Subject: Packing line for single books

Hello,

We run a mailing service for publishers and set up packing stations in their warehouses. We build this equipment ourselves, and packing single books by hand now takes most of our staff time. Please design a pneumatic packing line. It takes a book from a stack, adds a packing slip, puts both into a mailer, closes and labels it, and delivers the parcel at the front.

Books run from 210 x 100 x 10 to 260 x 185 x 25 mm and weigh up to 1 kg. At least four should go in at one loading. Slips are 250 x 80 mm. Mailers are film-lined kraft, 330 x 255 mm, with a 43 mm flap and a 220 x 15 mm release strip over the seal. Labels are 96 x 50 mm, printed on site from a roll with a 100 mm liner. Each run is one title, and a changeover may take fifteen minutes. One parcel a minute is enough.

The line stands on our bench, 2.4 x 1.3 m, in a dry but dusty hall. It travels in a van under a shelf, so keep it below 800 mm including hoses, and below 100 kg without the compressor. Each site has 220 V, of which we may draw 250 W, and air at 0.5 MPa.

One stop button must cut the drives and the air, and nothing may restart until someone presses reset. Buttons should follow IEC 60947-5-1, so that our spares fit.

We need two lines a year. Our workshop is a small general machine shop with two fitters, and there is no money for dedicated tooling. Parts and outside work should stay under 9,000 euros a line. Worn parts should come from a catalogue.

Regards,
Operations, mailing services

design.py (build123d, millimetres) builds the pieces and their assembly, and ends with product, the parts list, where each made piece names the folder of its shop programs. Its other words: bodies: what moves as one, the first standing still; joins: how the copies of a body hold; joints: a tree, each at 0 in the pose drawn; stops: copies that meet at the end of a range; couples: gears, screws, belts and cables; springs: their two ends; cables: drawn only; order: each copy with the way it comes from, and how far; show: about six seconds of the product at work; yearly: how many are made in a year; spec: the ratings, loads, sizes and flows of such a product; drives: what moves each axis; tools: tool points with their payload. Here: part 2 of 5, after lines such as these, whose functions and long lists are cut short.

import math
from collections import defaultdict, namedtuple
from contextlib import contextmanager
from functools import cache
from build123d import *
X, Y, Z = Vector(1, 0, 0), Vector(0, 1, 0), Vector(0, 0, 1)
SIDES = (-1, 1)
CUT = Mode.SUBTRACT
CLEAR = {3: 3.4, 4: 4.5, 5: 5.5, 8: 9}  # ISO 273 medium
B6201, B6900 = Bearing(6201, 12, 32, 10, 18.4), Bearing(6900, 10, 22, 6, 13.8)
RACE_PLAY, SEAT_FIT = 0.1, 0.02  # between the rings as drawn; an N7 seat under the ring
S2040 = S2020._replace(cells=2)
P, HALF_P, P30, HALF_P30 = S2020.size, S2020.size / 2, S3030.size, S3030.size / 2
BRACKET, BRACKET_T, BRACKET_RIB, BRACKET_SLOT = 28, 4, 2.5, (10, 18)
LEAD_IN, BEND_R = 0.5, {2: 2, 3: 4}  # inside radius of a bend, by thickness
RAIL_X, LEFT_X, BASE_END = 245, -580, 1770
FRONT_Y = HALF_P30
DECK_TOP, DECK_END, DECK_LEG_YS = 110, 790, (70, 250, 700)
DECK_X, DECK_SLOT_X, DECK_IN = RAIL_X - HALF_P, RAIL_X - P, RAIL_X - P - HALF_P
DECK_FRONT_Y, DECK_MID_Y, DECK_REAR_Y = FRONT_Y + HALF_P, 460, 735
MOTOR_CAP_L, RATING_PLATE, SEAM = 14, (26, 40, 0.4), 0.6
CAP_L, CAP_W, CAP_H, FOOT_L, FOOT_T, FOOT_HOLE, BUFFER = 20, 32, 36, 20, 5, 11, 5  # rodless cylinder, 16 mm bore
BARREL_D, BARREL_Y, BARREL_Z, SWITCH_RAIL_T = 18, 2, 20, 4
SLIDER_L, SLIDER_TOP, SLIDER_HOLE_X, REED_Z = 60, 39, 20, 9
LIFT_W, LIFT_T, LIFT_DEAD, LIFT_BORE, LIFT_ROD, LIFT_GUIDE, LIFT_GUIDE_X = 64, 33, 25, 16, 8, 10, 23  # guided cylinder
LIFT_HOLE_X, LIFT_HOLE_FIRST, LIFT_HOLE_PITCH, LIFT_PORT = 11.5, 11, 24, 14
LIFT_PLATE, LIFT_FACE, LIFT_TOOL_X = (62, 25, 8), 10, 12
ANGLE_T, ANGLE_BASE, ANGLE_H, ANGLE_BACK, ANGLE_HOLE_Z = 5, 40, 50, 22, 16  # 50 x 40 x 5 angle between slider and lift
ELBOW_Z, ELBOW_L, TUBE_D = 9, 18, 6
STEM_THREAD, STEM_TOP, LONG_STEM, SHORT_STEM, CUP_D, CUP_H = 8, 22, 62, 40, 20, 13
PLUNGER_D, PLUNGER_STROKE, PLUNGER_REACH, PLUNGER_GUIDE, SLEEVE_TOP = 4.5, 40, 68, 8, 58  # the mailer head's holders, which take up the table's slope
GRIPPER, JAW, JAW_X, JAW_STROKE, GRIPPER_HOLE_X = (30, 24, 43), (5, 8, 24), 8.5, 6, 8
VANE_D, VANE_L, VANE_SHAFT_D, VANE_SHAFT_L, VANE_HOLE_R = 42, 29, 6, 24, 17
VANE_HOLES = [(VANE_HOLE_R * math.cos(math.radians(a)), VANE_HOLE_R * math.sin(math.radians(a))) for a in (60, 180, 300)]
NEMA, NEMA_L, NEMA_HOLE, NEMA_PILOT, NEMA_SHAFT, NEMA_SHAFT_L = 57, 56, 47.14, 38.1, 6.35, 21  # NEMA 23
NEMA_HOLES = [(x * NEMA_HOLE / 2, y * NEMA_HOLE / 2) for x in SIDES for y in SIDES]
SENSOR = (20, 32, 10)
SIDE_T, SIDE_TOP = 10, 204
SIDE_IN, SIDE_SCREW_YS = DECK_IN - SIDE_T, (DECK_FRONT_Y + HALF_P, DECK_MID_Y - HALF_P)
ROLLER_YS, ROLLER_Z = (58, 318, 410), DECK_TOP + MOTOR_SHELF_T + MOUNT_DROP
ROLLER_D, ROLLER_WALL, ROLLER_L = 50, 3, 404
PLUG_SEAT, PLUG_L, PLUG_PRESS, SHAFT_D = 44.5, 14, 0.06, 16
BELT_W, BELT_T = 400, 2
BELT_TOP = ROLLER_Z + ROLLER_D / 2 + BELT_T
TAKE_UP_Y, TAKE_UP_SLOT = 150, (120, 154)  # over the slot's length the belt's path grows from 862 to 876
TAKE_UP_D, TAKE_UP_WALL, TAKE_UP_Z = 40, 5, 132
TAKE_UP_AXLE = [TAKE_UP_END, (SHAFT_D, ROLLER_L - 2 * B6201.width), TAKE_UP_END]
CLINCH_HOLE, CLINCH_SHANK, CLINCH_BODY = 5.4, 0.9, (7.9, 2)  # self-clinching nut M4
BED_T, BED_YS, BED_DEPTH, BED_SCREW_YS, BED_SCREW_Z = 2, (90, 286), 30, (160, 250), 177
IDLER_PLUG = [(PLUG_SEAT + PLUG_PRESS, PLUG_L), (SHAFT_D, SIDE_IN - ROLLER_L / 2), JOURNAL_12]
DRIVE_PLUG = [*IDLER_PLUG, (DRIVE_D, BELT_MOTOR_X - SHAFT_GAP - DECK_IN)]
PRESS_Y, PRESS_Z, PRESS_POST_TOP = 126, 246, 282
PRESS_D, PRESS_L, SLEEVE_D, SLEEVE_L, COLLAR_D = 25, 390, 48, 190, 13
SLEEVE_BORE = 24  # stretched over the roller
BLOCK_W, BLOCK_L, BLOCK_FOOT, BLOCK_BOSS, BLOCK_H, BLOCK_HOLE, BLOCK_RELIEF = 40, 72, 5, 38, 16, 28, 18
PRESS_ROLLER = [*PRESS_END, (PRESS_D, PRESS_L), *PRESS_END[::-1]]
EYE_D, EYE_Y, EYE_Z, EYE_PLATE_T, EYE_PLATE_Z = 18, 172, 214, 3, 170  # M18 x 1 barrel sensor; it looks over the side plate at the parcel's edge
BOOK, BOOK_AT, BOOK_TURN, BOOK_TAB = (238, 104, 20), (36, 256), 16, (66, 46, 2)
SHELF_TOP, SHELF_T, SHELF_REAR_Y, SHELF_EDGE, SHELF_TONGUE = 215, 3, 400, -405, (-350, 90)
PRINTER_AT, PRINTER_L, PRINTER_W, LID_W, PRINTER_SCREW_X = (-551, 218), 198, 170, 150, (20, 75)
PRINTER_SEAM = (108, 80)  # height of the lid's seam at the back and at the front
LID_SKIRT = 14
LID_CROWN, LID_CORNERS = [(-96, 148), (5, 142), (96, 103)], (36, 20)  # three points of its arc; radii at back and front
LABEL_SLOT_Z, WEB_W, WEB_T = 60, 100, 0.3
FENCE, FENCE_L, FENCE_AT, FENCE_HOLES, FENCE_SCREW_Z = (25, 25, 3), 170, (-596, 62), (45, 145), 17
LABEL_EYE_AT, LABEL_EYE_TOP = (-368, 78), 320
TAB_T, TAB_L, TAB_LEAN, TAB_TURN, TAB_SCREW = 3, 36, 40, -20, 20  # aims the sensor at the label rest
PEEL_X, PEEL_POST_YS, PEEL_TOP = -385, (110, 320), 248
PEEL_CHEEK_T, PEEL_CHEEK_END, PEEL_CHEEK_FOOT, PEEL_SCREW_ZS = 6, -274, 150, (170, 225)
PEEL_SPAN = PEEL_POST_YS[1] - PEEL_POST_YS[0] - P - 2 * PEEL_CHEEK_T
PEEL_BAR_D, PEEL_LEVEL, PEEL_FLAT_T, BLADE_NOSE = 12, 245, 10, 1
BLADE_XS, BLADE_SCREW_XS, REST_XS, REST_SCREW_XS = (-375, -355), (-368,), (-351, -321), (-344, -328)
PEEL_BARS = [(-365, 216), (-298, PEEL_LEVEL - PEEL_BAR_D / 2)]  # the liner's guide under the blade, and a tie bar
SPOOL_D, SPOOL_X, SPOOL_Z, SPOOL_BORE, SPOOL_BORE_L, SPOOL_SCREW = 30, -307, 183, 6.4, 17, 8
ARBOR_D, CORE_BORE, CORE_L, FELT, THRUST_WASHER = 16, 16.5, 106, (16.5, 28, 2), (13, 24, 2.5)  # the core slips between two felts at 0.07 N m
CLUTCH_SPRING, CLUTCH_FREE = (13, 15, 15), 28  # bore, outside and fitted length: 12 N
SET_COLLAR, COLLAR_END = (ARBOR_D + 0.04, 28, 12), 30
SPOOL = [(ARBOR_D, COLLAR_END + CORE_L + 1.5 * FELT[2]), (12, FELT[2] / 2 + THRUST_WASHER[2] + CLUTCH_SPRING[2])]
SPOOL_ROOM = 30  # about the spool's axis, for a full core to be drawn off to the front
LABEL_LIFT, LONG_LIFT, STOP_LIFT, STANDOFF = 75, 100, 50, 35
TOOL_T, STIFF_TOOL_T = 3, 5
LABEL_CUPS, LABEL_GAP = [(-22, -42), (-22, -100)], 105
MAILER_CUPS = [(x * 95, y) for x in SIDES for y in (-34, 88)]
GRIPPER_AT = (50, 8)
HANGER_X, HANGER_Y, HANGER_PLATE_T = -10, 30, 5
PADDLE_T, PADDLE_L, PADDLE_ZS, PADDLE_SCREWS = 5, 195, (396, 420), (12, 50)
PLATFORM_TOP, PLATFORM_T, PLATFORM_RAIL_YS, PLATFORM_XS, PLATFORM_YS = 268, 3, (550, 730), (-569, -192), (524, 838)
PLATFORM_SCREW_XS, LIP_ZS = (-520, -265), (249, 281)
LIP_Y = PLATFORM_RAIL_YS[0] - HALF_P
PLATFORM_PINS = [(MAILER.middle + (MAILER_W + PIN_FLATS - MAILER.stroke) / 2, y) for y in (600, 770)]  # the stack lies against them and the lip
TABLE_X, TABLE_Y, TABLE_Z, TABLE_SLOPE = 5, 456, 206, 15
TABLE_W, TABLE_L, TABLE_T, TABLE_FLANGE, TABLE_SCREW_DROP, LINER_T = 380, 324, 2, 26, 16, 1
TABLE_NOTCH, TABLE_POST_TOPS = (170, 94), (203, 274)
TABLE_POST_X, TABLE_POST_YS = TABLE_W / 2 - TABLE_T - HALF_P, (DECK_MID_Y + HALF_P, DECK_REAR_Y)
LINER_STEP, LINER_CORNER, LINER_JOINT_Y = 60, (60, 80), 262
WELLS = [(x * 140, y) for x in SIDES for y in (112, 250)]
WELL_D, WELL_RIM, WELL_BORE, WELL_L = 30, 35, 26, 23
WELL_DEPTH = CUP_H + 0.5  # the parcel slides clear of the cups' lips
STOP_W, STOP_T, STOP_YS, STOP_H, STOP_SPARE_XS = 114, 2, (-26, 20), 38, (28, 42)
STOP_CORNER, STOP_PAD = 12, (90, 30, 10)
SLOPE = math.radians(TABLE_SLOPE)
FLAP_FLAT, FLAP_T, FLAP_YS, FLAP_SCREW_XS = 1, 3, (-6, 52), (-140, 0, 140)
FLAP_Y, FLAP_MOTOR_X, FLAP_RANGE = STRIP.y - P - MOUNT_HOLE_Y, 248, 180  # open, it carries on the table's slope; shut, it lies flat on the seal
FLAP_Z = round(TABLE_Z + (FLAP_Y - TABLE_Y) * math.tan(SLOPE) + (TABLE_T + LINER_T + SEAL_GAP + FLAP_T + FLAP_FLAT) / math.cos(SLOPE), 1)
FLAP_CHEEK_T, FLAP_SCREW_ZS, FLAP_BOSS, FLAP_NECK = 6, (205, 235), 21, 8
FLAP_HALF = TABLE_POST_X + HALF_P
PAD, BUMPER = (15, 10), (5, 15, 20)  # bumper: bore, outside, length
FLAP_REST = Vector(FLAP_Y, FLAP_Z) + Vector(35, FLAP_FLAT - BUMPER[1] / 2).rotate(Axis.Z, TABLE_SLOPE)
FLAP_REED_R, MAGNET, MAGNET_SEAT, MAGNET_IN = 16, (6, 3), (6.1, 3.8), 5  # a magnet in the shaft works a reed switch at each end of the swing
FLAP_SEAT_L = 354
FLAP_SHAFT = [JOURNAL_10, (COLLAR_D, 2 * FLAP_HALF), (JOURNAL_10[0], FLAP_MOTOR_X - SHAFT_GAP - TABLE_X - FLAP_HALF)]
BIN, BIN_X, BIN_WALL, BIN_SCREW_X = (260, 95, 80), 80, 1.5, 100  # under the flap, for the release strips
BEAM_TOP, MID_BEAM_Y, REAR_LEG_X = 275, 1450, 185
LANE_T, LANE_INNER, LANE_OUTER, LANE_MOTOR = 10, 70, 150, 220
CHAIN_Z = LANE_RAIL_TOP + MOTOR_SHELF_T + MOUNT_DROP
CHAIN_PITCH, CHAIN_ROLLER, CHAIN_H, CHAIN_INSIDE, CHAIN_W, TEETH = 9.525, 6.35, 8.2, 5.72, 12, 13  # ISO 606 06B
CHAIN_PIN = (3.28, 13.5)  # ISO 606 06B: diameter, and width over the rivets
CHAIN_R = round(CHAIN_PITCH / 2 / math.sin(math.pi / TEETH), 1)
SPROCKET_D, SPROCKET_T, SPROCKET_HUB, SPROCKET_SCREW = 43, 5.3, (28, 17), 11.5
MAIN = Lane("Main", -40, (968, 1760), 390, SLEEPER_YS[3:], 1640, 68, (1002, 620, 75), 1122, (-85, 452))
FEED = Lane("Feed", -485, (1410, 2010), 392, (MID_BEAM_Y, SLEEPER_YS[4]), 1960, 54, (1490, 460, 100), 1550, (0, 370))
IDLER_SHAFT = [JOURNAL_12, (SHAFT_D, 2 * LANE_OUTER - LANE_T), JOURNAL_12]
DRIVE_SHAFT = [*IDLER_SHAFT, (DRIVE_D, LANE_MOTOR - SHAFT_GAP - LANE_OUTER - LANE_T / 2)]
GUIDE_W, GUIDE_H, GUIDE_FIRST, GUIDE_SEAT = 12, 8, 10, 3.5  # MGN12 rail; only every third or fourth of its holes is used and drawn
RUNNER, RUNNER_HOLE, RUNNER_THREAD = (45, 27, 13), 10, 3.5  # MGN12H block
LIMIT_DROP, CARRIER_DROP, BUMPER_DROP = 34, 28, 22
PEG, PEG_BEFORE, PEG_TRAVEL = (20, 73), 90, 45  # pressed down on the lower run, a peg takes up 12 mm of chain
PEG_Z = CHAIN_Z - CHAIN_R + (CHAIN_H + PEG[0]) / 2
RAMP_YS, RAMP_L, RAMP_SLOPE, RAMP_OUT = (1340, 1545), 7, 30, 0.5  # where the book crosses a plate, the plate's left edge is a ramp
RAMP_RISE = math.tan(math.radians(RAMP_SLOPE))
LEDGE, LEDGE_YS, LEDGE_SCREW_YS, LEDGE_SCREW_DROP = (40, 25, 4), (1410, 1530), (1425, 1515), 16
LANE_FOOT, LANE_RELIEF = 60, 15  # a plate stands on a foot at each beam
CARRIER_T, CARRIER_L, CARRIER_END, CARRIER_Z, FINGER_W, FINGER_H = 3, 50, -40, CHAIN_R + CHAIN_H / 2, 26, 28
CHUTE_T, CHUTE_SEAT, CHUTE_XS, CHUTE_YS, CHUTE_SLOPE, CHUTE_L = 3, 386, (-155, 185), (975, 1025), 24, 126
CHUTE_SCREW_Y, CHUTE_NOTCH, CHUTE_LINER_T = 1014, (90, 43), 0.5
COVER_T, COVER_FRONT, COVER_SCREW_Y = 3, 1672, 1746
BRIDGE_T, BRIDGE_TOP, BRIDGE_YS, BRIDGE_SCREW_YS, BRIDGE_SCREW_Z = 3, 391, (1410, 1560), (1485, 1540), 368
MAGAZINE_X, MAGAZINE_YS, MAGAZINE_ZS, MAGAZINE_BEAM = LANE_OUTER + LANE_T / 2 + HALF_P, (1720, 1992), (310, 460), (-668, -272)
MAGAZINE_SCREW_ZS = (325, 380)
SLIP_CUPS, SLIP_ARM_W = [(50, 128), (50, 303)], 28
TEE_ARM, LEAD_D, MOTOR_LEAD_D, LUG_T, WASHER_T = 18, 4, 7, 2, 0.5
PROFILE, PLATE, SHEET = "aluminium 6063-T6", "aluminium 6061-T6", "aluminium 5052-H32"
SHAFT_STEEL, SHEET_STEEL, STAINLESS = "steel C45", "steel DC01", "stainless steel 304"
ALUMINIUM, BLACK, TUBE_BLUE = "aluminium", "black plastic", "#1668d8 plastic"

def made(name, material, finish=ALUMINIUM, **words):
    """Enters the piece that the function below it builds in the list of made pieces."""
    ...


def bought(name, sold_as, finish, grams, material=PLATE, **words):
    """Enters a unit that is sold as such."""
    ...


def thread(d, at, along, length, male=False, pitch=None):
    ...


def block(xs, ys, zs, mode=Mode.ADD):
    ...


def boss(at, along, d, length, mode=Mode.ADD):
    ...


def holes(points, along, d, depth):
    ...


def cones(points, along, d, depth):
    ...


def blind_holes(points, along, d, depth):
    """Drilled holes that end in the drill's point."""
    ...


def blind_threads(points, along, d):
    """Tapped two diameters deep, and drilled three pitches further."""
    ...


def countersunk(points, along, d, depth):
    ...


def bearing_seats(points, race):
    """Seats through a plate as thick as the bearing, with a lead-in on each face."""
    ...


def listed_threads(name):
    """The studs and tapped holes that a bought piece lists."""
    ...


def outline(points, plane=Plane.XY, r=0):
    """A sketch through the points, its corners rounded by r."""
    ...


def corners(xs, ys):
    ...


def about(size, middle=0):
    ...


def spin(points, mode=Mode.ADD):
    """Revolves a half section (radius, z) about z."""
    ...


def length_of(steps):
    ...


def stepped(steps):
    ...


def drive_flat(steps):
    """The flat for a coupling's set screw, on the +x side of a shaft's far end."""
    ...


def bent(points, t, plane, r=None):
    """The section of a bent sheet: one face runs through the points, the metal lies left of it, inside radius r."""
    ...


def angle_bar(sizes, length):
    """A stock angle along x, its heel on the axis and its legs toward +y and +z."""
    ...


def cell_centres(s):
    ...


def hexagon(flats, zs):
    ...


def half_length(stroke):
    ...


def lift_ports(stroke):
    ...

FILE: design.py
def make_rodless_cylinder(stroke):
    """Along x, standing on z = 0, with its guide rail on the -y side."""
    end, rail = half_length(stroke), -CAP_W / 2 + SWITCH_RAIL_T
    with BuildPart() as cylinder:
        block(about(2 * end), (-CAP_W / 2, rail), (2, CAP_H))
        block(about(2 * end), (rail - 2, rail), about(8, BARREL_Z), CUT)
        boss((-end, BARREL_Y, BARREL_Z), X, BARREL_D, 2 * end)
        for side in SIDES:
            block((side * (end - CAP_L), side * end), about(CAP_W), (0, CAP_H))
            block((side * end, side * (end + FOOT_L)), about(CAP_W), (0, FOOT_T))
            boss((side * (end - CAP_L), BARREL_Y, BARREL_Z), -X * side, BARREL_D + 5, BUFFER)
            holes([(side * (end + FOOT_HOLE), 0, 0)], Z, CLEAR[5], FOOT_T)
            holes([(side * (end - CAP_L / 2), y, CAP_H) for y in about(CAP_W / 2)], -Z, 6, 8)
        listed_threads(f"Rodless cylinder {stroke}")
    return cylinder.part


def make_slider(stroke):
    rail = -CAP_W / 2 + SWITCH_RAIL_T
    with BuildPart() as slider:
        block(about(SLIDER_L), (rail + LEAD_IN, CAP_W / 2 + 1), (3, SLIDER_TOP))
        chamfer(slider.edges().filter_by(Axis.X), 1)
        block(about(SLIDER_L), (rail - 1.8, 0), about(7.9, BARREL_Z))  # tongue in the rail
        holes([(-SLIDER_L / 2, BARREL_Y, BARREL_Z)], X, BARREL_D + 0.1, SLIDER_L)
        listed_threads(f"Slider {stroke}")
    return slider.part


def make_guided_cylinder(stroke):
    """The rods leave at z = 0 toward +z; the +y face is the mounting face."""
    length = stroke + LIFT_DEAD
    with BuildPart() as cylinder:
        block(about(LIFT_W), about(LIFT_T), (-length, 0))
        chamfer(cylinder.edges().filter_by(Axis.Z), 1.5)
        for side in SIDES:
            block(about(4, side * LIFT_HOLE_X), (-LIFT_T / 2, 4 - LIFT_T / 2), (-length, 0), CUT)  # switch grooves
            holes([(side * LIFT_GUIDE_X, 0, 0)], -Z, LIFT_GUIDE + 0.08, length)
            holes([(side * LIFT_W / 2, 0, z) for z in (-22, 22 - length)], -X * side, 6, 3)
        holes([(0, 0, 0)], -Z, LIFT_ROD + 0.08, LIFT_FACE)
        holes([(0, 0, -LIFT_FACE)], -Z, LIFT_BORE, stroke + LIFT_FACE)
        holes(lift_ports(stroke), Y, 2, LIFT_T / 2)
        listed_threads(f"Guided cylinder {stroke}")
    return cylinder.part


def make_guided_rod(stroke):
    """Piston, rod, guide rods and tool plate, drawn in."""
    under = LIFT_FACE - LIFT_PLATE[2]
    with BuildPart() as rod:
        extrude(outline(corners(about(LIFT_PLATE[0]), about(LIFT_PLATE[1])), Plane.XY.offset(under), 3), LIFT_PLATE[2])
        for side in SIDES:
            boss((side * LIFT_GUIDE_X, 0, under), -Z, LIFT_GUIDE, stroke + LIFT_DEAD)
        boss((0, 0, under), -Z, LIFT_ROD, under + LIFT_FACE + stroke)
        boss((0, 0, -LIFT_FACE - stroke), -Z, LIFT_BORE - 0.1, LIFT_FACE)
        listed_threads(f"Guided rod {stroke}")
    return rod.part


@bought("Elbow fitting", "push-in throttle elbow M5, tube 6", BLACK, 8, "PBT-GF30", threads=[thread(5, (0, 0, 0), -Z, 4.5, male=True)])
def make_elbow_fitting():
    """The tube leaves toward +x."""
    with BuildPart() as elbow:
        hexagon(8, (0, 3))
        spin([(0, 3), (4.5, 3), (4.5, 15), (1.5, 15), (1.5, 18), (3.5, 18), (3.5, 21), (0, 21)])
        boss((0, 0, ELBOW_Z), X, 8, ELBOW_L / 3)
        boss((ELBOW_L / 3, 0, ELBOW_Z), X, 10.5, 2 * ELBOW_L / 3)
        listed_threads("Elbow fitting")
        holes([(ELBOW_L, 0, ELBOW_Z)], -X, TUBE_D, ELBOW_L / 2)
        holes([(-1, 0, ELBOW_Z)], X, 3, ELBOW_L)
        holes([(0, 0, ELBOW_Z)], -Z, 1.8, 2 * ELBOW_Z)
    return elbow.part


@bought("Tee fitting", "push-in tee, tube 6", BLACK, 5, "PBT-GF30")
def make_tee_fitting():
    with BuildPart() as tee:
        for arm in (-Z, X, Z):
            boss((0, 0, 0), arm, 10 if arm is X else 11, TEE_ARM)
        for arm in (-Z, X, Z):
            holes([(0, 0, 0)], arm, 3.5 if arm is X else 4, TEE_ARM)
            holes([arm * TEE_ARM], -arm, TUBE_D, TEE_ARM / 2)
    return tee.part


@bought("Reed switch", "reed switch 24 V 50 mA with M3 fixing screw", BLACK, 4, "PBT-GF30", threads=[thread(3, (0, 0, 0), -Z, 3.5, male=True)])
def make_reed_switch():
    with BuildPart() as switch:
        block(about(22), about(6), (0, 4))
        listed_threads("Reed switch")
    return switch.part


for name, grams in (("Long cup stem", 22), ("Short cup stem", 16)):
    bought(name, f"sprung vacuum cup holder M8, 10 stroke, with vacuum-saving insert, {name.split()[0].lower()}", "nickel", grams, "brass C360",
           threads=[thread(STEM_THREAD, (0, 0, 0), Z, 14, male=True), thread(5, (0, 0, CUP_H - (LONG_STEM if "Long" in name else SHORT_STEM)), Z, 6)])


def make_cup_stem(name, reach):
    """Its hexagon bears under the carrier at z = 0; reach is measured to the cup's lip. Its insert shuts a cup that lies on nothing."""
    foot = CUP_H - reach
    with BuildPart() as stem:
        spin([(0, foot), (4.5, foot), (4.5, foot + 8), (3, foot + 8), (3, -12), (4, -12), (4, 0), (2.5, 0), (2.5, STEM_TOP), (0, STEM_TOP)])
        hexagon(13, (-4, 0))
        listed_threads(name)
        holes([(0, 0, foot)], Z, 2.5, STEM_TOP - foot)
    return stem.part


LONG_HOLDER = f"telescopic vacuum cup holder M8, {PLUNGER_STROKE} stroke, sprung inside with 1 to 5 N"
PLUNGER_FOOT, PLUNGER_NECK = CUP_H - PLUNGER_REACH, PLUNGER_GUIDE - 4


@bought("Holder sleeve", LONG_HOLDER, "nickel", 16, "brass C360", threads=[thread(STEM_THREAD, (0, 0, 0), Z, 14, male=True)])
def make_holder_sleeve():
    """Its hexagon bears under the carrier at z = 0."""
    with BuildPart() as sleeve:
        spin([(0, 0), (3.25, 0), (3.25, SLEEVE_TOP - 8), (2.5, SLEEVE_TOP - 8), (2.5, SLEEVE_TOP), (0, SLEEVE_TOP)])
        hexagon(13, (-4, 0))
        listed_threads("Holder sleeve")
        holes([(0, 0, PLUNGER_NECK)], -Z, PLUNGER_D + 0.06, PLUNGER_GUIDE)
        holes([(0, 0, PLUNGER_NECK)], Z, PLUNGER_D + 1.06, PLUNGER_STROKE + 3)
        holes([(0, 0, 0)], Z, 2.5, SLEEVE_TOP)
    return sleeve.part


@bought("Holder plunger", LONG_HOLDER, "nickel", 9, "brass C360", threads=[thread(5, (0, 0, PLUNGER_FOOT), Z, 6)])
def make_holder_plunger():
    r, shoulder = PLUNGER_D / 2, PLUNGER_FOOT + 8
    with BuildPart() as plunger:
        spin([(0, PLUNGER_FOOT), (4.5, PLUNGER_FOOT), (4.5, shoulder), (r, shoulder), (r, PLUNGER_NECK), (0, PLUNGER_NECK)])
        boss((0, 0, PLUNGER_NECK), Z, PLUNGER_D + 1, 3)
        listed_threads("Holder plunger")
        Hole(2.5 / 2)
    return plunger.part


@bought("Suction cup", "bellows suction cup 20 mm with M5 nipple", "#e4e2da plastic", 4, "silicone", threads=[thread(5, (0, 0, 0), -Z, 4.5, male=True)])
def make_suction_cup():
    r = CUP_D / 2
    with BuildPart() as cup:
        spin([(0, 0), (5, 0), (5, 3), (r - 1, 6), (6, 9), (r, CUP_H), (r - 1.2, CUP_H), (4, 9), (0, 9)])
        listed_threads("Suction cup")
        holes([(0, 0, CUP_H)], -Z, 2.5, 2 * CUP_H)
    return cup.part


PARALLEL_GRIPPER, VANE = "parallel finger air cylinder (gripper), bore 16, stroke 12", "rotary vane air actuator, size 20, with angle stops"
GRIPPER_PORTS = [(side * GRIPPER_HOLE_X, -GRIPPER[1] / 2, 16) for side in SIDES]


@bought("Gripper", PARALLEL_GRIPPER, ALUMINIUM, 95,
        threads=[*(thread(4, (side * GRIPPER_HOLE_X, 0, 0), Z, 9) for side in SIDES), *(thread(5, at, Y, 6) for at in GRIPPER_PORTS)])
def make_gripper():
    wide, deep, high = GRIPPER
    with BuildPart() as gripper:
        block(about(wide), about(deep), (0, high))
        chamfer(gripper.edges().filter_by(Axis.Z), 1.5)
        block(about(wide), about(JAW[1] + 0.1), (high - 3, high), CUT)  # T-guide of the jaws
        block(about(wide), about(JAW[1] + 4.1), (high - 7.1, high - 3), CUT)
        listed_threads("Gripper")
    return gripper.part


@bought("Gripper jaw", PARALLEL_GRIPPER, "steel", 10, STAINLESS)
def make_gripper_jaw():
    with BuildPart() as jaw:
        block(about(JAW[0]), about(JAW[1]), (-4, JAW[2]))
        block(about(JAW[0]), about(JAW[1] + 4), (-7.05, -3.05))
    return jaw.part


VANE_PORTS = [(0, side * 11, -VANE_L) for side in SIDES]


@bought("Vane actuator", VANE, ALUMINIUM, 95, threads=[*(thread(4, at, -Z, 9) for at in VANE_HOLES), *(thread(5, at, Z, 6) for at in VANE_PORTS)])
def make_vane_actuator():
    with BuildPart() as actuator:
        boss((0, 0, 0), -Z, VANE_D, VANE_L)
        chamfer(actuator.edges().filter_by(GeomType.CIRCLE), LEAD_IN)
        boss((0, 0, 0), Z, 14, 4.5)
        holes([(0, 0, -20)], Z, VANE_SHAFT_D + 0.06, VANE_L)
        listed_threads("Vane actuator")
    return actuator.part


@bought("Vane shaft", VANE, "steel", 12, SHAFT_STEEL)
def make_vane_shaft():
    with BuildPart() as shaft:
        boss((0, 0, -20), Z, VANE_SHAFT_D, 20 + VANE_SHAFT_L)
    return shaft.part


@made("Lift angle", PROFILE)
def make_lift_angle():
    with BuildPart() as angle:
        angle_bar((ANGLE_BASE, ANGLE_H, ANGLE_T), SLIDER_L)
        holes([(side * SLIDER_HOLE_X, ANGLE_BACK) for side in SIDES], Z, CLEAR[5], ANGLE_T)
        holes([(side * LIFT_HOLE_X, 0, ANGLE_HOLE_Z + k * LIFT_HOLE_PITCH) for side in SIDES for k in (0, 1)], Y, CLEAR[5], ANGLE_T)
    return angle.part


TOOL_HOLES = [(side * LIFT_TOOL_X, 0) for side in SIDES]
SLIDER_HOLES = [(side * SLIDER_HOLE_X, 0) for side in SIDES]


@made("Label cup plate", SHEET)
def make_label_cup_plate():
    (x, y), half = LABEL_CUPS[1], LIFT_PLATE[0] / 2
    with BuildPart() as plate:
        extrude(outline([(half, 12), (x - 18, 12), (x - 18, y - 12), (x + 18, y - 12), (x + 18, -30), (half, -12)], r=4), TOOL_T)
        holes(TOOL_HOLES, Z, CLEAR[5], TOOL_T)
        holes(LABEL_CUPS, Z, CLEAR[STEM_THREAD], TOOL_T)
    return plate.part


@made("Mailer cup plate", "acrylic", "clear")
def make_mailer_cup_plate():
    (x, rear), (_, front) = MAILER_CUPS[2:]
    half = [(x + 12, rear - 12), (x + 12, rear + 12), (40, rear + 35), (40, front - 45), (x + 12, front - 12), (x + 12, front + 12)]
    with BuildPart() as plate:
        extrude(outline([*half, *((-u, v) for u, v in half[::-1])], r=6), STIFF_TOOL_T)
        holes(TOOL_HOLES, Z, CLEAR[5], STIFF_TOOL_T)
        holes(MAILER_CUPS, Z, CLEAR[STEM_THREAD], STIFF_TOOL_T)
    return plate.part


@bought("Standoff", "hexagon spacer M5x35, male and female", "nickel", 14, "brass C360",
        threads=[thread(5, (0, 0, 0), -Z, 7, male=True), thread(5, (0, 0, STANDOFF), -Z, 10)])
def make_standoff():
    with BuildPart() as spacer:
        hexagon(8, (0, STANDOFF))
        listed_threads("Standoff")
    return spacer.part


@made("Gripper plate", SHEET)
def make_gripper_plate():
    x, y = GRIPPER_AT
    (left, right), (front, rear), end = about(LIFT_PLATE[0]), about(GRIPPER[1], y), x + GRIPPER[0] / 2
    with BuildPart() as plate:
        extrude(outline([(left, -LIFT_PLATE[1] / 2), (right, -LIFT_PLATE[1] / 2), (right, front), (end, front), (end, rear), (left, rear)], r=3), TOOL_T)
        holes(TOOL_HOLES, Z, CLEAR[5], TOOL_T)
        holes([(x + side * GRIPPER_HOLE_X, y) for side in SIDES], Z, CLEAR[4], TOOL_T)
    return plate.part


@made("Hanger plate", PLATE)
def make_hanger_plate():
    half = SLIDER_L / 2
    with BuildPart() as plate:
        extrude(outline(corners((-half, half), (-HALF_P, HANGER_Y + HALF_P)), r=3), HANGER_PLATE_T)
        holes([*SLIDER_HOLES, *((HANGER_X + cell, HANGER_Y) for cell in cell_centres(S2040))], Z, CLEAR[5], HANGER_PLATE_T)
    return plate.part


@made("Paddle", PLATE)
def make_paddle():
    high, root = PADDLE_ZS[1] - PADDLE_ZS[0], PADDLE_SCREWS[1] + HALF_P
    with BuildPart() as paddle:
        extrude(outline([(-HALF_P, 0), (PADDLE_L, 0), (PADDLE_L, high), (2 * P, high), (HALF_P, root), (-HALF_P, root)], r=3), PADDLE_T)
        holes([(0, z) for z in PADDLE_SCREWS], Z, CLEAR[5], PADDLE_T)
    return paddle.part


@made("Slip arm", PLATE)
def make_slip_arm():
    x, reach = SLIP_CUPS[1]
    back, front = about(SLIP_ARM_W, x)
    with BuildPart() as arm:
        extrude(outline([(-SLIDER_L / 2, -12), (front, -12), (front, reach + 18), (back, reach + 18), (back, 50), (-SLIDER_L / 2, 14)], r=3), STIFF_TOOL_T)
        holes(SLIDER_HOLES, Z, CLEAR[5], STIFF_TOOL_T)
        holes(SLIP_CUPS, Z, CLEAR[STEM_THREAD], STIFF_TOOL_T)
    return arm.part


# ================================================================ Conveyor
@made("Side plate", PLATE)
def make_side_plate():
    """Its x and y are the line's y and z."""
    with BuildPart() as plate:
        extrude(outline(corners((DECK_FRONT_Y, DECK_MID_Y), (DECK_TOP, SIDE_TOP)), r=1), SIDE_T)
        bearing_seats([(y, ROLLER_Z) for y in ROLLER_YS], B6201)
        holes([(y, DECK_TOP + BRACKET_SLOT[1]) for y in SIDE_SCREW_YS], Z, CLEAR[5], SIDE_T)
        holes([(y, BED_SCREW_Z) for y in BED_SCREW_YS], Z, CLEAR[4], SIDE_T)
        with BuildSketch(), Locations((TAKE_UP_Y, sum(TAKE_UP_SLOT) / 2)):
            SlotCenterToCenter(TAKE_UP_SLOT[1] - TAKE_UP_SLOT[0], CLEAR[5], rotation=90)
        extrude(amount=SIDE_T, mode=CUT)
    return plate.part


def bored_tube(d, wall, seat, deep):
    with BuildPart() as tube:
        spin(corners((d / 2 - wall, d / 2), (0, ROLLER_L)))
        for z, inward in ((0, Z), (ROLLER_L, -Z)):
            holes([(0, 0, z)], inward, seat, deep)
            cones([(0, 0, z)], inward, seat + 2 * LEAD_IN, seat / 2 + LEAD_IN)
    return tube.part


@made("Roller tube", PLATE)
def make_roller_tube():
    return bored_tube(ROLLER_D, ROLLER_WALL, PLUG_SEAT, PLUG_L)


@made("Tension tube", PLATE)
def make_tension_tube():
    return bored_tube(TAKE_UP_D, TAKE_UP_WALL, B6201.outside - SEAT_FIT, B6201.width)


@made("Tension axle", PLATE)
def make_tension_axle():
    with BuildPart() as axle:
        stepped(TAKE_UP_AXLE)
        blind_threads([(0, 0, 0)], Z, 5)
        blind_threads([(0, 0, 2 * SIDE_IN)], -Z, 5)
    return axle.part


@made("Idler plug", SHAFT_STEEL, "steel")
def make_idler_plug():
    with BuildPart() as plug:
        stepped(IDLER_PLUG)
    return plug.part


@made("Drive plug", SHAFT_STEEL, "steel")
def make_drive_plug():
    with BuildPart() as plug:
        stepped(DRIVE_PLUG)
        drive_flat(DRIVE_PLUG)
    return plug.part


@made("Slider bed", STAINLESS, "stainless steel")
def make_slider_bed():
    with BuildPart() as bed:
        section = bent([(SIDE_IN, -BED_DEPTH), (SIDE_IN, 0), (-SIDE_IN, 0), (-SIDE_IN, -BED_DEPTH)], BED_T, Plane.XZ.offset(-BED_YS[1]))
        extrude(section, BED_YS[1] - BED_YS[0])
        holes([(-SIDE_IN, y, BED_SCREW_Z - BELT_TOP + BELT_T) for y in BED_SCREW_YS], X, CLINCH_HOLE, 2 * SIDE_IN)
    return bed.part


@bought("Belt", "PVC conveyor belt 400 x 2, 867 inside, closed by a pin lacing", "#0f4a26 plastic", 850, "PVC")
def make_belt():
    """Round both end rollers, and under the tension roller."""
    centres = [(ROLLER_YS[0], ROLLER_Z), (TAKE_UP_Y, TAKE_UP_Z + (ROLLER_D - TAKE_UP_D) / 2), (ROLLER_YS[2], ROLLER_Z)]
    with BuildPart() as belt:
        for r, mode in ((ROLLER_D / 2 + BELT_T, Mode.ADD), (ROLLER_D / 2, CUT)):
            with BuildSketch(Plane.YZ):
                Polygon(*centres, align=None)
                offset(amount=r)
            extrude(amount=BELT_W / 2, both=True, mode=mode)
    return belt.part


@made("Press roller", PLATE)
def make_press_roller():
    with BuildPart() as roller:
        stepped(PRESS_ROLLER)
    return roller.part


@made("Press sleeve", "foam", "white plastic")
def make_press_sleeve():
    with BuildPart() as sleeve:
        spin(corners((SLEEVE_BORE / 2, SLEEVE_D / 2), about(SLEEVE_L)))
    return sleeve.part


@made("Bearing block", PLATE)
def make_bearing_block():
    with BuildPart() as housing:
        block(about(BLOCK_L), about(BLOCK_W), (0, BLOCK_FOOT))
        block(about(BLOCK_BOSS), about(BLOCK_W), (0, BLOCK_H))
        holes([(0, 0, BLOCK_H)], -Z, B6900.outside - SEAT_FIT, B6900.width)
        cones([(0, 0, BLOCK_H)], -Z, B6900.outside + 2 * LEAD_IN, B6900.outside / 2 + LEAD_IN)
        holes([(0, 0)], Z, BLOCK_RELIEF, BLOCK_H)
        holes([(side * BLOCK_HOLE, 0) for side in SIDES], Z, CLEAR[5], BLOCK_FOOT)
    return housing.part


@made("Sensor plate", SHEET_STEEL, "black paint")
def make_sensor_plate():
    """From the post's slot, at the origin, up and back to the barrel sensor."""
    y, z = EYE_Y - PRESS_Y, EYE_Z - EYE_PLATE_Z
    with BuildPart() as plate:
        extrude(outline([(-9, -14), (y + 14, -14), (y + 14, z + 14), (y - 14, z + 14), (y - 14, 14), (-9, 14)], r=3), EYE_PLATE_T)
        holes([(0, 0)], Z, CLEAR[5], EYE_PLATE_T)
        holes([(y, z)], Z, EYE_D + 0.5, EYE_PLATE_T)
    return plate.part


@bought("Barrel sensor", "diffuse photo sensor M18, 24 V 0.5 W, NPN", "#f09a28 plastic", 45, "ABS", threads=[thread(EYE_D, (0, 0, -18), Z, 48, male=True, pitch=1)])
def make_barrel_sensor():
    with BuildPart() as sensor:
        spin([(0, 30), (8.3, 30), (8.3, 40), (EYE_D / 2, 40), (EYE_D / 2, 50), (4, 52), (3, 58), (0, 58)])
        listed_threads("Barrel sensor")
    return sensor.part


@bought("Photo sensor", "miniature diffuse photo sensor 24 V 0.4 W, NPN, range set from 2 to 200", BLACK, 15, "ABS")
def make_photo_sensor():
    with BuildPart() as sensor:
        extrude(outline(corners(about(SENSOR[1]), about(SENSOR[0])), r=2), SENSOR[2])
        holes([(0, 0)], Z, CLEAR[5], SENSOR[2])
        holes([(-10, y, SENSOR[2]) for y in about(8)], -Z, 6, 1)  # lenses
    return sensor.part


@bought("Sample book", "paperback with a plastic tab between its pages", "#dfe8dc plastic", 340, "card", prop=True)
def make_sample_book():
    with BuildPart() as book:
        block(about(BOOK[0]), about(BOOK[1]), (0, BOOK[2]))
    return book.part


@bought("Book tab", "paperback with a plastic tab between its pages", "#f0dc1e plastic", 8, "PP", prop=True)
def make_book_tab():
    length, wide, thick = BOOK_TAB
    with BuildPart() as tab:
        block((0, length), about(wide), (0, thick))
        fillet(tab.edges().filter_by(Axis.Z).group_by(Axis.X)[-1], 14)
        with BuildSketch(), Locations((length - 14, 0)):
            SlotOverall(24, 6, rotation=90)
        extrude(amount=thick, mode=CUT)
    return tab.part


# ================================================================ Printer and peeler
SHELF_SCREWS = [(x, y) for x in (LEFT_X + 2 * P, SHELF_EDGE - P) for y in (FRONT_Y, SHELF_REAR_Y)]
PRINTER_SCREWS = [(PRINTER_AT[0] + x, PRINTER_AT[1]) for x in PRINTER_SCREW_X]
FENCE_SCREWS = [(FENCE_AT[0] + x, FENCE_AT[1] + 15) for x in FENCE_HOLES]
PRINTER = "desktop thermal label printer, 104 mm, 24 V 60 W, TTL serial port"


@made("Printer shelf", SHEET)
def make_printer_shelf():
    left, front, rear = LEFT_X - HALF_P, FRONT_Y - HALF_P, SHELF_REAR_Y + HALF_P
    with BuildPart() as shelf:
        extrude(outline([(left, front), (SHELF_TONGUE[0], front), SHELF_TONGUE, (SHELF_EDGE, SHELF_TONGUE[1]), (SHELF_EDGE, rear), (left, rear)], r=3), SHELF_T)
        holes([*SHELF_SCREWS, LABEL_EYE_AT], Z, CLEAR[5], SHELF_T)
        holes(PRINTER_SCREWS + FENCE_SCREWS, Z, CLEAR[4], SHELF_T)
    return shelf.part


@made("Printer fence", PROFILE, "white paint")
def make_printer_fence():
    with BuildPart() as fence:
        angle_bar(FENCE, FENCE_L)
        holes([(x - FENCE_AT[0] - FENCE_L / 2, y - FENCE_AT[1]) for x, y in FENCE_SCREWS], Z, CLEAR[4], FENCE[2])
        holes([(HALF_P - FENCE_L / 2, 0, FENCE_SCREW_Z)], Y, CLEAR[5], FENCE[2])
    return fence.part


def under_seam(drop=0):
    """The side view of all that lies under the seam of the printer's lid, or so far below it."""
    back, front = about(PRINTER_L)
    return outline([(back, 0), (front, 0), (front, PRINTER_SEAM[1] - drop), (back, PRINTER_SEAM[0] - drop)], Plane.XZ)


@bought("Printer base", PRINTER, "#e6e4e0 plastic", 1200, "ABS", threads=[thread(4, (x, 0, 0), Z, 10) for x in PRINTER_SCREW_X])
def make_printer_base():
    with BuildPart() as groove:  # under the lid's skirt
        extrude(under_seam(LID_SKIRT), PRINTER_W, both=True)
        extrude(under_seam(LID_SKIRT + 2 * SEAM), PRINTER_W, both=True, mode=CUT)
        extrude(outline(corners(about(PRINTER_L - 2), about(PRINTER_W - 2)), r=17), PRINTER_SEAM[0], mode=CUT)
    with BuildPart() as base:
        extrude(outline(corners(about(PRINTER_L), about(PRINTER_W)), r=18), PRINTER_SEAM[0])
        fillet(base.edges().group_by(Axis.Z)[0], 6)
        extrude(under_seam(), PRINTER_W, both=True, mode=Mode.INTERSECT)
        fillet(base.faces().sort_by(Axis.Z)[-1].edges(), 1.5)
        add(groove.part, mode=CUT)
        block(about(30, PRINTER_L / 2), about(WEB_W + 12), about(8, LABEL_SLOT_Z), CUT)
        block(about(12, 50), about(4, -PRINTER_W / 2), (12, 32), CUT)  # mains switch
        listed_threads("Printer base")
    return base.part


@cache
def lid_form():
    with BuildPart() as lid:
        with BuildSketch(Plane.XZ) as side:
            with BuildLine():
                ThreePointArc(*LID_CROWN)
                Polyline(LID_CROWN[-1], (LID_CROWN[-1][0], 0), (LID_CROWN[0][0], 0), LID_CROWN[0])
            make_face()
            for corner, r in zip(LID_CROWN[::2], LID_CORNERS):
                fillet(side.vertices().sort_by_distance(corner)[0], r)
        extrude(amount=LID_W / 2, both=True)
        fillet([e for f in lid.faces().filter_by(Axis.Y) for e in f.edges() if e.center().Z > 1], 10)
        extrude(under_seam(), PRINTER_W, both=True, mode=CUT)
    return lid.part


@cache
def lid_insert(xs):
    """A panel 2 mm thick that is let into the lid's crown between two x."""
    with BuildPart() as insert:
        add(lid_form())
        block(xs, about(WEB_W + 10), (0, PRINTER_L), Mode.INTERSECT)
        with Locations((0, 0, -2)):
            add(lid_form(), mode=CUT)
    return insert.part


@bought("Printer window", PRINTER, "#1b2496 plastic", 20, "PC")
def make_printer_window():
    return lid_insert((-66, 10))


@bought("Printer fascia", PRINTER, "#4fb0e6 plastic", 10, "PC")
def make_printer_fascia():
    return lid_insert((34, 74))


@bought("Printer lid", PRINTER, "#e6e4e0 plastic", 250, "ABS")
def make_printer_lid():
    with BuildPart() as lid:
        add(lid_form())
        add([make_printer_window(), make_printer_fascia()], mode=CUT)
    return lid.part


PEEL_TIES = [*PEEL_BARS, *((x, PEEL_LEVEL - PEEL_FLAT_T / 2) for x in BLADE_SCREW_XS + REST_SCREW_XS)]


def peeler_cheek(foot):
    """Outline and common holes of both cheeks; their x and y are the line's x and z. foot is the outline's lower right part."""
    extrude(outline([(PEEL_X - HALF_P, PEEL_TOP), (PEEL_X - HALF_P, PEEL_CHEEK_FOOT), *foot, (PEEL_CHEEK_END, PEEL_TOP)], r=4), PEEL_CHEEK_T)
    holes([*((PEEL_X, z) for z in PEEL_SCREW_ZS), *PEEL_TIES], Z, CLEAR[5], PEEL_CHEEK_T)


@made("Peeler front cheek", PLATE)
def make_peeler_front_cheek():
    x, z = SPOOL_X - SPOOL_ROOM, SPOOL_Z + SPOOL_ROOM
    with BuildPart() as cheek:
        peeler_cheek([(x, PEEL_CHEEK_FOOT), (x, z), (PEEL_CHEEK_END, z)])
    return cheek.part


@made("Peeler motor cheek", PLATE)
def make_peeler_motor_cheek():
    with BuildPart() as cheek:
        peeler_cheek([(PEEL_CHEEK_END, PEEL_CHEEK_FOOT)])
        holes([(SPOOL_X, SPOOL_Z)], Z, NEMA_PILOT + 0.4, PEEL_CHEEK_T)
        holes([(SPOOL_X + x, SPOOL_Z + y) for x, y in NEMA_HOLES], Z, CLEAR[4], PEEL_CHEEK_T)
    return cheek.part


@made("Peel bar", PLATE)
def make_peel_bar():
    with BuildPart() as bar:
        stepped([(PEEL_BAR_D, PEEL_SPAN)])
        blind_threads([(0, 0, 0)], Z, 5)
        blind_threads([(0, 0, PEEL_SPAN)], -Z, 5)
    return bar.part


def peeler_flat(xs, screw_xs):
    """A flat bar between the cheeks, its top at z = 0."""
    block(xs, (0, PEEL_SPAN), (-PEEL_FLAT_T, 0))
    for y, inward in ((0, Y), (PEEL_SPAN, -Y)):
        blind_threads([(x, y, -PEEL_FLAT_T / 2) for x in screw_xs], inward, 5)


@made("Peel blade", PLATE)
def make_peel_blade():
    """The liner turns by 120 degrees round its nose; the stiffer label runs straight on."""
    with BuildPart() as blade:
        peeler_flat(BLADE_XS, BLADE_SCREW_XS)
        chamfer(blade.edges().filter_by(Axis.Y).group_by(Axis.X)[-1].sort_by(Axis.Z)[0], PEEL_FLAT_T - BLADE_NOSE)
    return blade.part


@made("Label rest", PLATE, "#8fb4bc paint")
def make_label_rest():
    """The peeled label waits for the cups on its non-stick coat."""
    with BuildPart() as rest:
        peeler_flat(REST_XS, REST_SCREW_XS)
    return rest.part


TAB_HEEL, TAB_WAY = Vector(0, 1.5 * HALF_P, 0), Z.rotate(Axis.X, -TAB_LEAN)
TAB_FACE = TAB_WAY.cross(X)
TAB_SEAT = TAB_HEEL + TAB_WAY * TAB_SCREW


@made("Sensor tab", SHEET_STEEL, "black paint")
def make_sensor_tab():
    tip = TAB_HEEL + TAB_WAY * TAB_L
    with BuildPart() as tab:
        extrude(bent([(-HALF_P, 0), (TAB_HEEL.Y, 0), (tip.Y, tip.Z)], TAB_T, Plane.YZ), HALF_P, both=True)
        holes([(0, 0)], Z, CLEAR[5], TAB_T)
        holes([TAB_SEAT], -TAB_FACE, CLEAR[5], TAB_T)
    return tab.part


@made("Liner spool", PLATE)
def make_liner_spool():
    """The arbor on the stepper's shaft. It always turns further than the printer feeds, and drags the core round by friction."""
    with BuildPart() as spool:
        stepped(SPOOL)
        blind_holes([(0, 0, 0)], Z, SPOOL_BORE, SPOOL_BORE_L)
        holes([(0, 0, SPOOL_SCREW)], X, 4, SPOOL_D)
        blind_threads([(0, 0, length_of(SPOOL))], -Z, 5)
    return spool.part


@made("Liner core", "acetal (POM)", "white plastic")
def make_liner_core():
    with BuildPart() as core:
        stepped([(SPOOL_D, CORE_L)])
        holes([(0, 0)], Z, CORE_BORE, CORE_L)
    return core.part


@bought("Set collar", "set collar 16 x 28 x 12", ALUMINIUM, 13, threads=[thread(5, (SET_COLLAR[1] / 2, 0, SET_COLLAR[2] / 2), -X, 6.5)])
def make_set_collar():
    with BuildPart() as collar:
        stepped([SET_COLLAR[1:]])
        Hole(SET_COLLAR[0] / 2)
        listed_threads("Set collar")
    return collar.part


bought("Felt washer", "felt friction washer 16.5 x 28 x 2", "#d9d4c4 plastic", 0.3, "felt")
bought("Clutch spring", f"compression spring, wire 1, outer {CLUTCH_SPRING[1]}, free length {CLUTCH_FREE}, 0.9 N/mm", "steel", 1.6, "spring steel")


WEB_START = Vector(PRINTER_AT[0] + PRINTER_L / 2, SHELF_TOP + SHELF_T + LABEL_SLOT_Z)

WEB_SAG = Vector(BLADE_XS[0] - 1, PEEL_LEVEL)


@bought("Label liner", "roll of labels on a liner, 100 wide", "#8fb4bc plastic", 5, "paper", prop=True, flexible=True)
def make_label_liner():
    """From the printer over the blade, sharply back round its nose, and round the guide bar to the spool's core, on which it is taped."""
    (x, z), r, nose = PEEL_BARS[0], PEEL_BAR_D / 2 + WEB_T, BLADE_XS[1] + 1
    way = [WEB_START, WEB_SAG, (nose, PEEL_LEVEL), (x - r, z + r), (x - r, z - r), (x + r, z - r), (SPOOL_X, SPOOL_Z + SPOOL_D / 2 + WEB_T)]
    with BuildPart() as liner:
        extrude(bent(way, WEB_T, Plane.XZ, WEB_T), WEB_W / 2, both=True)
        boss((SPOOL_X, -WEB_W / 2, SPOOL_Z), Y, SPOOL_D + 2, WEB_W)
        holes([(SPOOL_X, -WEB_W / 2, SPOOL_Z)], Y, SPOOL_D, WEB_W)
    return liner.part


@bought("Label", "roll of labels on a liner, 100 wide", "white plastic", 1, "paper", prop=True, flexible=True)
def make_label():
    with BuildPart() as label:
        block((1, (WEB_SAG - WEB_START).length - 4), about(WEB_W - 4), (WEB_T, 2 * WEB_T))
    return label.part


# ================================================================ Platform, table, stop and flap
PLATFORM_SCREWS = [(x, y, PLATFORM_T) for x in PLATFORM_SCREW_XS for y in PLATFORM_RAIL_YS]
TABLE_SCREW_YS = [(y - TABLE_Y - TABLE_SCREW_DROP * math.sin(SLOPE)) / math.cos(SLOPE) for y in TABLE_POST_YS]


@made("Mailer platform", SHEET, "#8f8e8a paint")
def make_mailer_platform():
    (left, right), (front, rear) = PLATFORM_XS, PLATFORM_YS
    with BuildPart() as platform:
        extrude(outline([(left, LIP_Y), (-DECK_IN, LIP_Y), (-DECK_IN, front), (right, front), (right, rear), (left, rear)], r=2), PLATFORM_T)
        holes(PLATFORM_SCREWS, -Z, CLEAR[5], PLATFORM_T)
        holes(PLATFORM_PINS, Z, 3, PLATFORM_T)
    return platform.part


@made("Platform lip", SHEET)
def make_platform_lip():
    """Its x and y are the line's x and z."""
    with BuildPart() as lip:
        extrude(outline(corners((PLATFORM_XS[0], -DECK_X), LIP_ZS), r=2), PLATFORM_T)
        holes([(x, PLATFORM_TOP - HALF_P) for x in PLATFORM_SCREW_XS], Z, CLEAR[5], PLATFORM_T)
    return lip.part


@made("Table", SHEET)
def make_table():
    half = TABLE_W / 2
    with BuildPart() as table:
        extrude(bent([(half, -TABLE_FLANGE), (half, TABLE_T), (-half, TABLE_T), (-half, -TABLE_FLANGE)], TABLE_T, Plane.XZ), -TABLE_L)
        extrude(outline(corners(about(TABLE_NOTCH[0]), about(2 * TABLE_NOTCH[1])), r=2), TABLE_T, mode=CUT)
        holes(WELLS, Z, WELL_D + 0.3, TABLE_T)
        holes([(-half, y, -TABLE_SCREW_DROP) for y in TABLE_SCREW_YS], X, CLEAR[5], TABLE_W)
    return table.part


def liner_strip(points, wells=()):
    """One of the table's four strips of PTFE, etched and self-adhesive on the back."""
    with BuildPart() as liner:
        extrude(outline(points, r=1), LINER_T)
        if wells:
            holes(wells, Z, WELL_RIM + 1, LINER_T)
    return liner.part


@made("Table liner", "PTFE", "white plastic")
def make_table_liner():
    return liner_strip(corners(about(TABLE_NOTCH[0] - 2 * SEAM), (TABLE_NOTCH[1], LINER_JOINT_Y)))


@made("Seal liner", "PTFE", "white plastic")
def make_seal_liner():
    return liner_strip(corners(about(TABLE_NOTCH[0] - 2 * SEAM), (LINER_JOINT_Y + SEAM, TABLE_L)))


@made("Left table liner", "PTFE", "white plastic")
def make_left_table_liner():
    edge, seam = -TABLE_W / 2, -TABLE_NOTCH[0] / 2
    return liner_strip([(edge, LINER_STEP), (seam, LINER_STEP), (seam, TABLE_L), (edge + LINER_CORNER[0], TABLE_L), (edge + WELL_D / 2, TABLE_L - LINER_CORNER[1])], WELLS[:2])


@made("Right table liner", "PTFE", "white plastic")
def make_right_table_liner():
    return liner_strip(corners((TABLE_NOTCH[0] / 2, TABLE_W / 2), (0, TABLE_L)), WELLS[2:])


WELL_OUTSIDE = [(WELL_D / 2 - LEAD_IN, 0), (WELL_D / 2, LEAD_IN), (WELL_D / 2, WELL_L - LINER_T), (WELL_RIM / 2, WELL_L - LINER_T), (WELL_RIM / 2, WELL_L)]


@made("Cup well", PLATE)
def make_cup_well():
    with BuildPart() as well:
        spin([(0, 0), *WELL_OUTSIDE, (0, WELL_L)])
        holes([(0, 0, WELL_L)], -Z, WELL_BORE, WELL_DEPTH)
        holes([(0, 0, 0)], Z, 5, WELL_L)
    return well.part


@made("Stop blade", SHEET)
def make_stop_blade():
    with BuildPart() as blade:
        extrude(bent([(STOP_YS[0], 0), (STOP_YS[1], 0), (STOP_YS[1], STOP_H)], STOP_T, Plane.YZ), STOP_W / 2, both=True)
        chamfer(blade.edges().filter_by(Axis.Y).group_by(Axis.Z)[-1], STOP_CORNER)
        holes([*TOOL_HOLES, *((side * x, 0) for side in SIDES for x in STOP_SPARE_XS)], Z, CLEAR[5], STOP_T)
    return blade.part


@made("Stop pad", "foam", "white plastic")
def make_stop_pad():  # takes the book's blow
    with BuildPart() as pad:
        extrude(outline(corners(about(STOP_PAD[0]), about(STOP_PAD[1])), r=2), STOP_PAD[2])
    return pad.part


@made("Flap cheek", PLATE)
def make_flap_cheek():
    """Its x and y are the line's y and z. From the outside of a rear post it reaches up behind the table's flange."""
    post, (foot, knee) = about(P + 4, DECK_REAR_Y), (FLAP_SCREW_ZS[0] - 12, FLAP_SCREW_ZS[1] + 12)
    neck, front, top, lug = FLAP_Y - FLAP_NECK, FLAP_Y - FLAP_BOSS + 3, FLAP_Z + FLAP_BOSS, FLAP_REST.X + 9
    with BuildPart() as cheek:
        extrude(outline([(post[0], foot), (post[1], foot), (lug, FLAP_Z - P), (lug, FLAP_REST.Y + 9), (FLAP_Y + HALF_P, top), (front, top), (front, FLAP_Z - FLAP_NECK),
                         (neck, TABLE_POST_TOPS[1] - HALF_P), (neck, knee + HALF_P), (post[1], knee), (post[0], knee)], r=3), FLAP_CHEEK_T)
        bearing_seats([(FLAP_Y, FLAP_Z)], B6900)
        holes([FLAP_REST], Z, 5, FLAP_CHEEK_T)
        holes([(FLAP_Y, z) for z in about(2 * FLAP_REED_R, FLAP_Z)], Z, 3, FLAP_CHEEK_T)
        holes([(DECK_REAR_Y, z) for z in FLAP_SCREW_ZS], Z, CLEAR[5], FLAP_CHEEK_T)
    return cheek.part


@made("Flap shaft", SHAFT_STEEL, "steel")
def make_flap_shaft():
    middle = B6900.width + FLAP_HALF
    with BuildPart() as shaft:
        stepped(FLAP_SHAFT)
        drive_flat(FLAP_SHAFT)
        block((FLAP_FLAT, COLLAR_D), about(COLLAR_D), about(FLAP_SEAT_L, middle), CUT)
        holes([(FLAP_FLAT, 0, middle + x) for x in FLAP_SCREW_XS], -X, 3, COLLAR_D)
        blind_holes([(COLLAR_D / 2, 0, B6900.width + MAGNET_IN)], -X, *MAGNET_SEAT)
    return shaft.part


@made("Flap plate", SHEET)
def make_flap_plate():
    with BuildPart() as plate:
        extrude(outline(corners(about(FLAP_SEAT_L - 2), FLAP_YS), r=3), FLAP_T)
        countersunk([(x, 0, FLAP_T) for x in FLAP_SCREW_XS], -Z, 3, FLAP_T)  # the book slides over them
    return plate.part


@bought("Waste bin", "wall bin 260 x 95 x 80", BLACK, 120, "PP")
def make_waste_bin():
    """Its screws go through the top of its back, at z = 0."""
    wide, deep, high = BIN
    with BuildPart() as tub:
        block(about(wide), (0, deep), (-HALF_P - high, -HALF_P))
        offset(amount=-BIN_WALL, openings=tub.faces().sort_by(Axis.Z)[-1])
        block(about(wide), (0, BRACKET_T), about(P))
        holes([(side * BIN_SCREW_X, 0) for side in SIDES], Y, CLEAR[5], BRACKET_T)
    return tub.part


# ================================================================ Chain lanes
def shaft_ys(lane):
    return lane.drive_y - lane.links * CHAIN_PITCH, lane.drive_y


def guide_holes(lane):
    return range(GUIDE_FIRST, *lane.rail[1:])


def limit_ys(lane):
    return [lane.carriage + end for end in lane.range]


def bumper_ys(lane):
    return [y + side * (CARRIER_L + BUMPER[1]) / 2 for y, side in zip(limit_ys(lane), SIDES)]


def lane_plate(lane, outer):
    """An upright plate of a lane; its x and y are the line's y and z. Outer plates hold the bearings, inner ones the guide."""
    (front, rear), middle, shafts = lane.ys, LANE_T / 2, [(y, CHAIN_Z) for y in shaft_ys(lane)]
    nose = [(CHUTE_YS[1] + 2, lane.top), (CHUTE_YS[1] + 2, CHUTE_SEAT), (CHUTE_YS[0] + 5, CHUTE_SEAT), (front, CHUTE_SEAT - 8)] if lane is MAIN else [(front, lane.top)]
    low = BEAM_TOP + LANE_RELIEF
    feet = [corner for a, b in (about(LANE_FOOT, y) for y in lane.beams) for corner in ((a, low), (a, BEAM_TOP), (b, BEAM_TOP), (b, low))]
    with BuildPart() as plate:
        extrude(outline([(front, low), *feet, (rear, low), (rear, lane.top), *nose], r=1), LANE_T)
        if outer or lane is MAIN:
            with BuildSketch(), Locations((sum(RAMP_YS) / 2, lane.top + RAMP_OUT * RAMP_RISE)):
                SlotCenterToCenter(RAMP_YS[1] - RAMP_YS[0], 2 * (RAMP_L + RAMP_OUT) * RAMP_RISE)
            extrude(amount=RAMP_L + RAMP_OUT / 2, taper=RAMP_SLOPE, mode=CUT)
        holes([(y, BEAM_TOP + BRACKET_SLOT[1]) for y in lane.beams], Z, 5, LANE_T)
        if outer:
            bearing_seats(shafts, B6201)
        else:
            holes(shafts, Z, SHAFT_D + 4, LANE_T)
            holes([(lane.rail[0] + y, CHAIN_Z) for y in guide_holes(lane)], Z, 3, LANE_T)
            holes([*((y, CHAIN_Z - LIMIT_DROP) for y in limit_ys(lane)), *((y, CHAIN_Z - BUMPER_DROP) for y in bumper_ys(lane)),
                   *((y, lane.top - LEDGE_SCREW_DROP) for y in LEDGE_SCREW_YS)], Z, 5, LANE_T)
            with BuildSketch(), Locations((lane.drive_y - PEG_BEFORE, PEG_Z - PEG_TRAVEL / 2)):
                SlotCenterToCenter(PEG_TRAVEL, CLEAR[8], rotation=90)
            extrude(amount=LANE_T, mode=CUT)
        if lane is MAIN:
            blind_threads([(CHUTE_SCREW_Y, CHUTE_SEAT, middle)], -Y, 3)
            blind_threads([(COVER_SCREW_Y, lane.top, middle)], -Y, 5)
        elif outer:
            holes([*((y, z) for y in MAGAZINE_YS for z in MAGAZINE_SCREW_ZS), *((y, BRIDGE_SCREW_Z) for y in BRIDGE_SCREW_YS)], Z, 5, LANE_T)
    return plate.part


@made("Main outer plate", PLATE)
def make_main_outer_plate():
    return lane_plate(MAIN, outer=True)


@made("Main inner plate", PLATE)
def make_main_inner_plate():
    return lane_plate(MAIN, outer=False)


@made("Feed outer plate", PLATE)
def make_feed_outer_plate():
    return lane_plate(FEED, outer=True)


@made("Feed inner plate", PLATE)
def make_feed_inner_plate():
    return lane_plate(FEED, outer=False)


@made("Lane ledge", PROFILE)
def make_lane_ledge():
    """Narrows the gap over the chain to 90, less than half of the shortest book that is swept across."""
    with BuildPart() as ledge:
        angle_bar(LEDGE, LEDGE_YS[1] - LEDGE_YS[0])
        holes([(y - sum(LEDGE_YS) / 2, 0, LEDGE_SCREW_DROP) for y in LEDGE_SCREW_YS], Y, CLEAR[5], LEDGE[2])
    return ledge.part


@made("Tension peg", "acetal (POM)", BLACK)
def make_tension_peg():
    with BuildPart() as peg:
        stepped([PEG])
        blind_threads([(0, 0, 0)], Z, 8)
    return peg.part


@made("Idler shaft", SHAFT_STEEL, "steel")
def make_idler_shaft():
    with BuildPart() as shaft:
        stepped(IDLER_SHAFT)
    return shaft.part


@made("Drive shaft", SHAFT_STEEL, "steel")
def make_drive_shaft():
    with BuildPart() as shaft:
        stepped(DRIVE_SHAFT)
        drive_flat(DRIVE_SHAFT)
    return shaft.part


@bought("Sprocket", "sprocket 06B, 13 teeth, bore 16", "blackened steel", 85, SHAFT_STEEL, threads=[thread(5, (SPROCKET_HUB[0] / 2, 0, SPROCKET_SCREW), -X, 6.5)])
def make_sprocket():
    seat = CHAIN_ROLLER / 2 + 0.05
    with BuildPart() as sprocket:
        with BuildSketch():
            Circle(SPROCKET_D / 2)
            with PolarLocations(CHAIN_R, TEETH):
                Circle(seat, mode=CUT)
                Polygon((-1.3, -2.9), (3, -4.9), (3, 4.9), (-1.3, 2.9), align=None, mode=CUT)
        extrude(amount=SPROCKET_T / 2, both=True)
        boss((0, 0, 0), Z, *SPROCKET_HUB)
        Hole(SHAFT_D / 2 + 0.01)
        listed_threads("Sprocket")
    return sprocket.part


for track in (MAIN, FEED):
    bought(f"{track.name} chain", f"roller chain 06B, {2 * track.links + TEETH} links with cranked and connecting link", "blackened steel", 4 * (2 * track.links + TEETH), SHAFT_STEEL)
    sold = f"linear ball guide MGN12H, rail {track.rail[1]}"
    bought(f"{track.name} guide rail", sold, "steel", 0.65 * track.rail[1], "bearing steel 100Cr6")
    bought(f"{track.name} guide block", sold, "steel", 54, "bearing steel 100Cr6",
           threads=[thread(3, (x * RUNNER_HOLE, y * RUNNER_HOLE, RUNNER[2]), -Z, RUNNER_THREAD) for x in SIDES for y in SIDES])


def make_chain(lane):
    """A closed loop about the idler at the origin and the drive sprocket on +x."""
    span = lane.links * CHAIN_PITCH
    pins = [(k * CHAIN_PITCH, side * CHAIN_R) for k in range(2, lane.links - 1) for side in SIDES]
    with BuildPart() as chain:
        with BuildSketch():
            with Locations((span / 2, 0)):
                SlotCenterToCenter(span, 2 * CHAIN_R + CHAIN_H)
                SlotCenterToCenter(span, 2 * CHAIN_R - CHAIN_H, mode=CUT)
            with Locations(*((x + CHAIN_PITCH / 2, y + math.copysign(CHAIN_H / 2 + 1.5, y)) for x, y in pins)):
                RegularPolygon(3, 4, mode=CUT)  # waists of the link plates
        extrude(amount=CHAIN_W / 2, both=True)
        block((-span, 2 * span), about(span), about(CHAIN_INSIDE), CUT)
        with Locations(*pins):
            Cylinder(CHAIN_ROLLER / 2, CHAIN_INSIDE)
            Cylinder(CHAIN_PIN[0] / 2, CHAIN_PIN[1])
    return chain.part


def guide_section(play):
    """The section of the guide rail, with a ball groove in each flank."""
    w, h = GUIDE_W / 2 + play, GUIDE_H + play
    flank = [(w, 0), (w, 4), (w - 1.2, 5.2), (w, 6.4), (w, h)]
    return outline([*flank, *((-y, z) for y, z in flank[::-1])], Plane.YZ)


def make_guide_rail(lane):
    with BuildPart() as rail:
        extrude(guide_section(0), lane.rail[1])
        holes([(x, 0) for x in guide_holes(lane)], Z, 3.5, GUIDE_H)
        holes([(x, 0, GUIDE_SEAT) for x in guide_holes(lane)], Z, 6, GUIDE_H)
    return rail.part


def make_guide_block(lane):
    with BuildPart() as runner:
        block(about(RUNNER[0]), about(RUNNER[1]), (3, RUNNER[2]))
        extrude(guide_section(0.04), RUNNER[0], both=True, mode=CUT)
        listed_threads(f"{lane.name} guide block")
    return runner.part
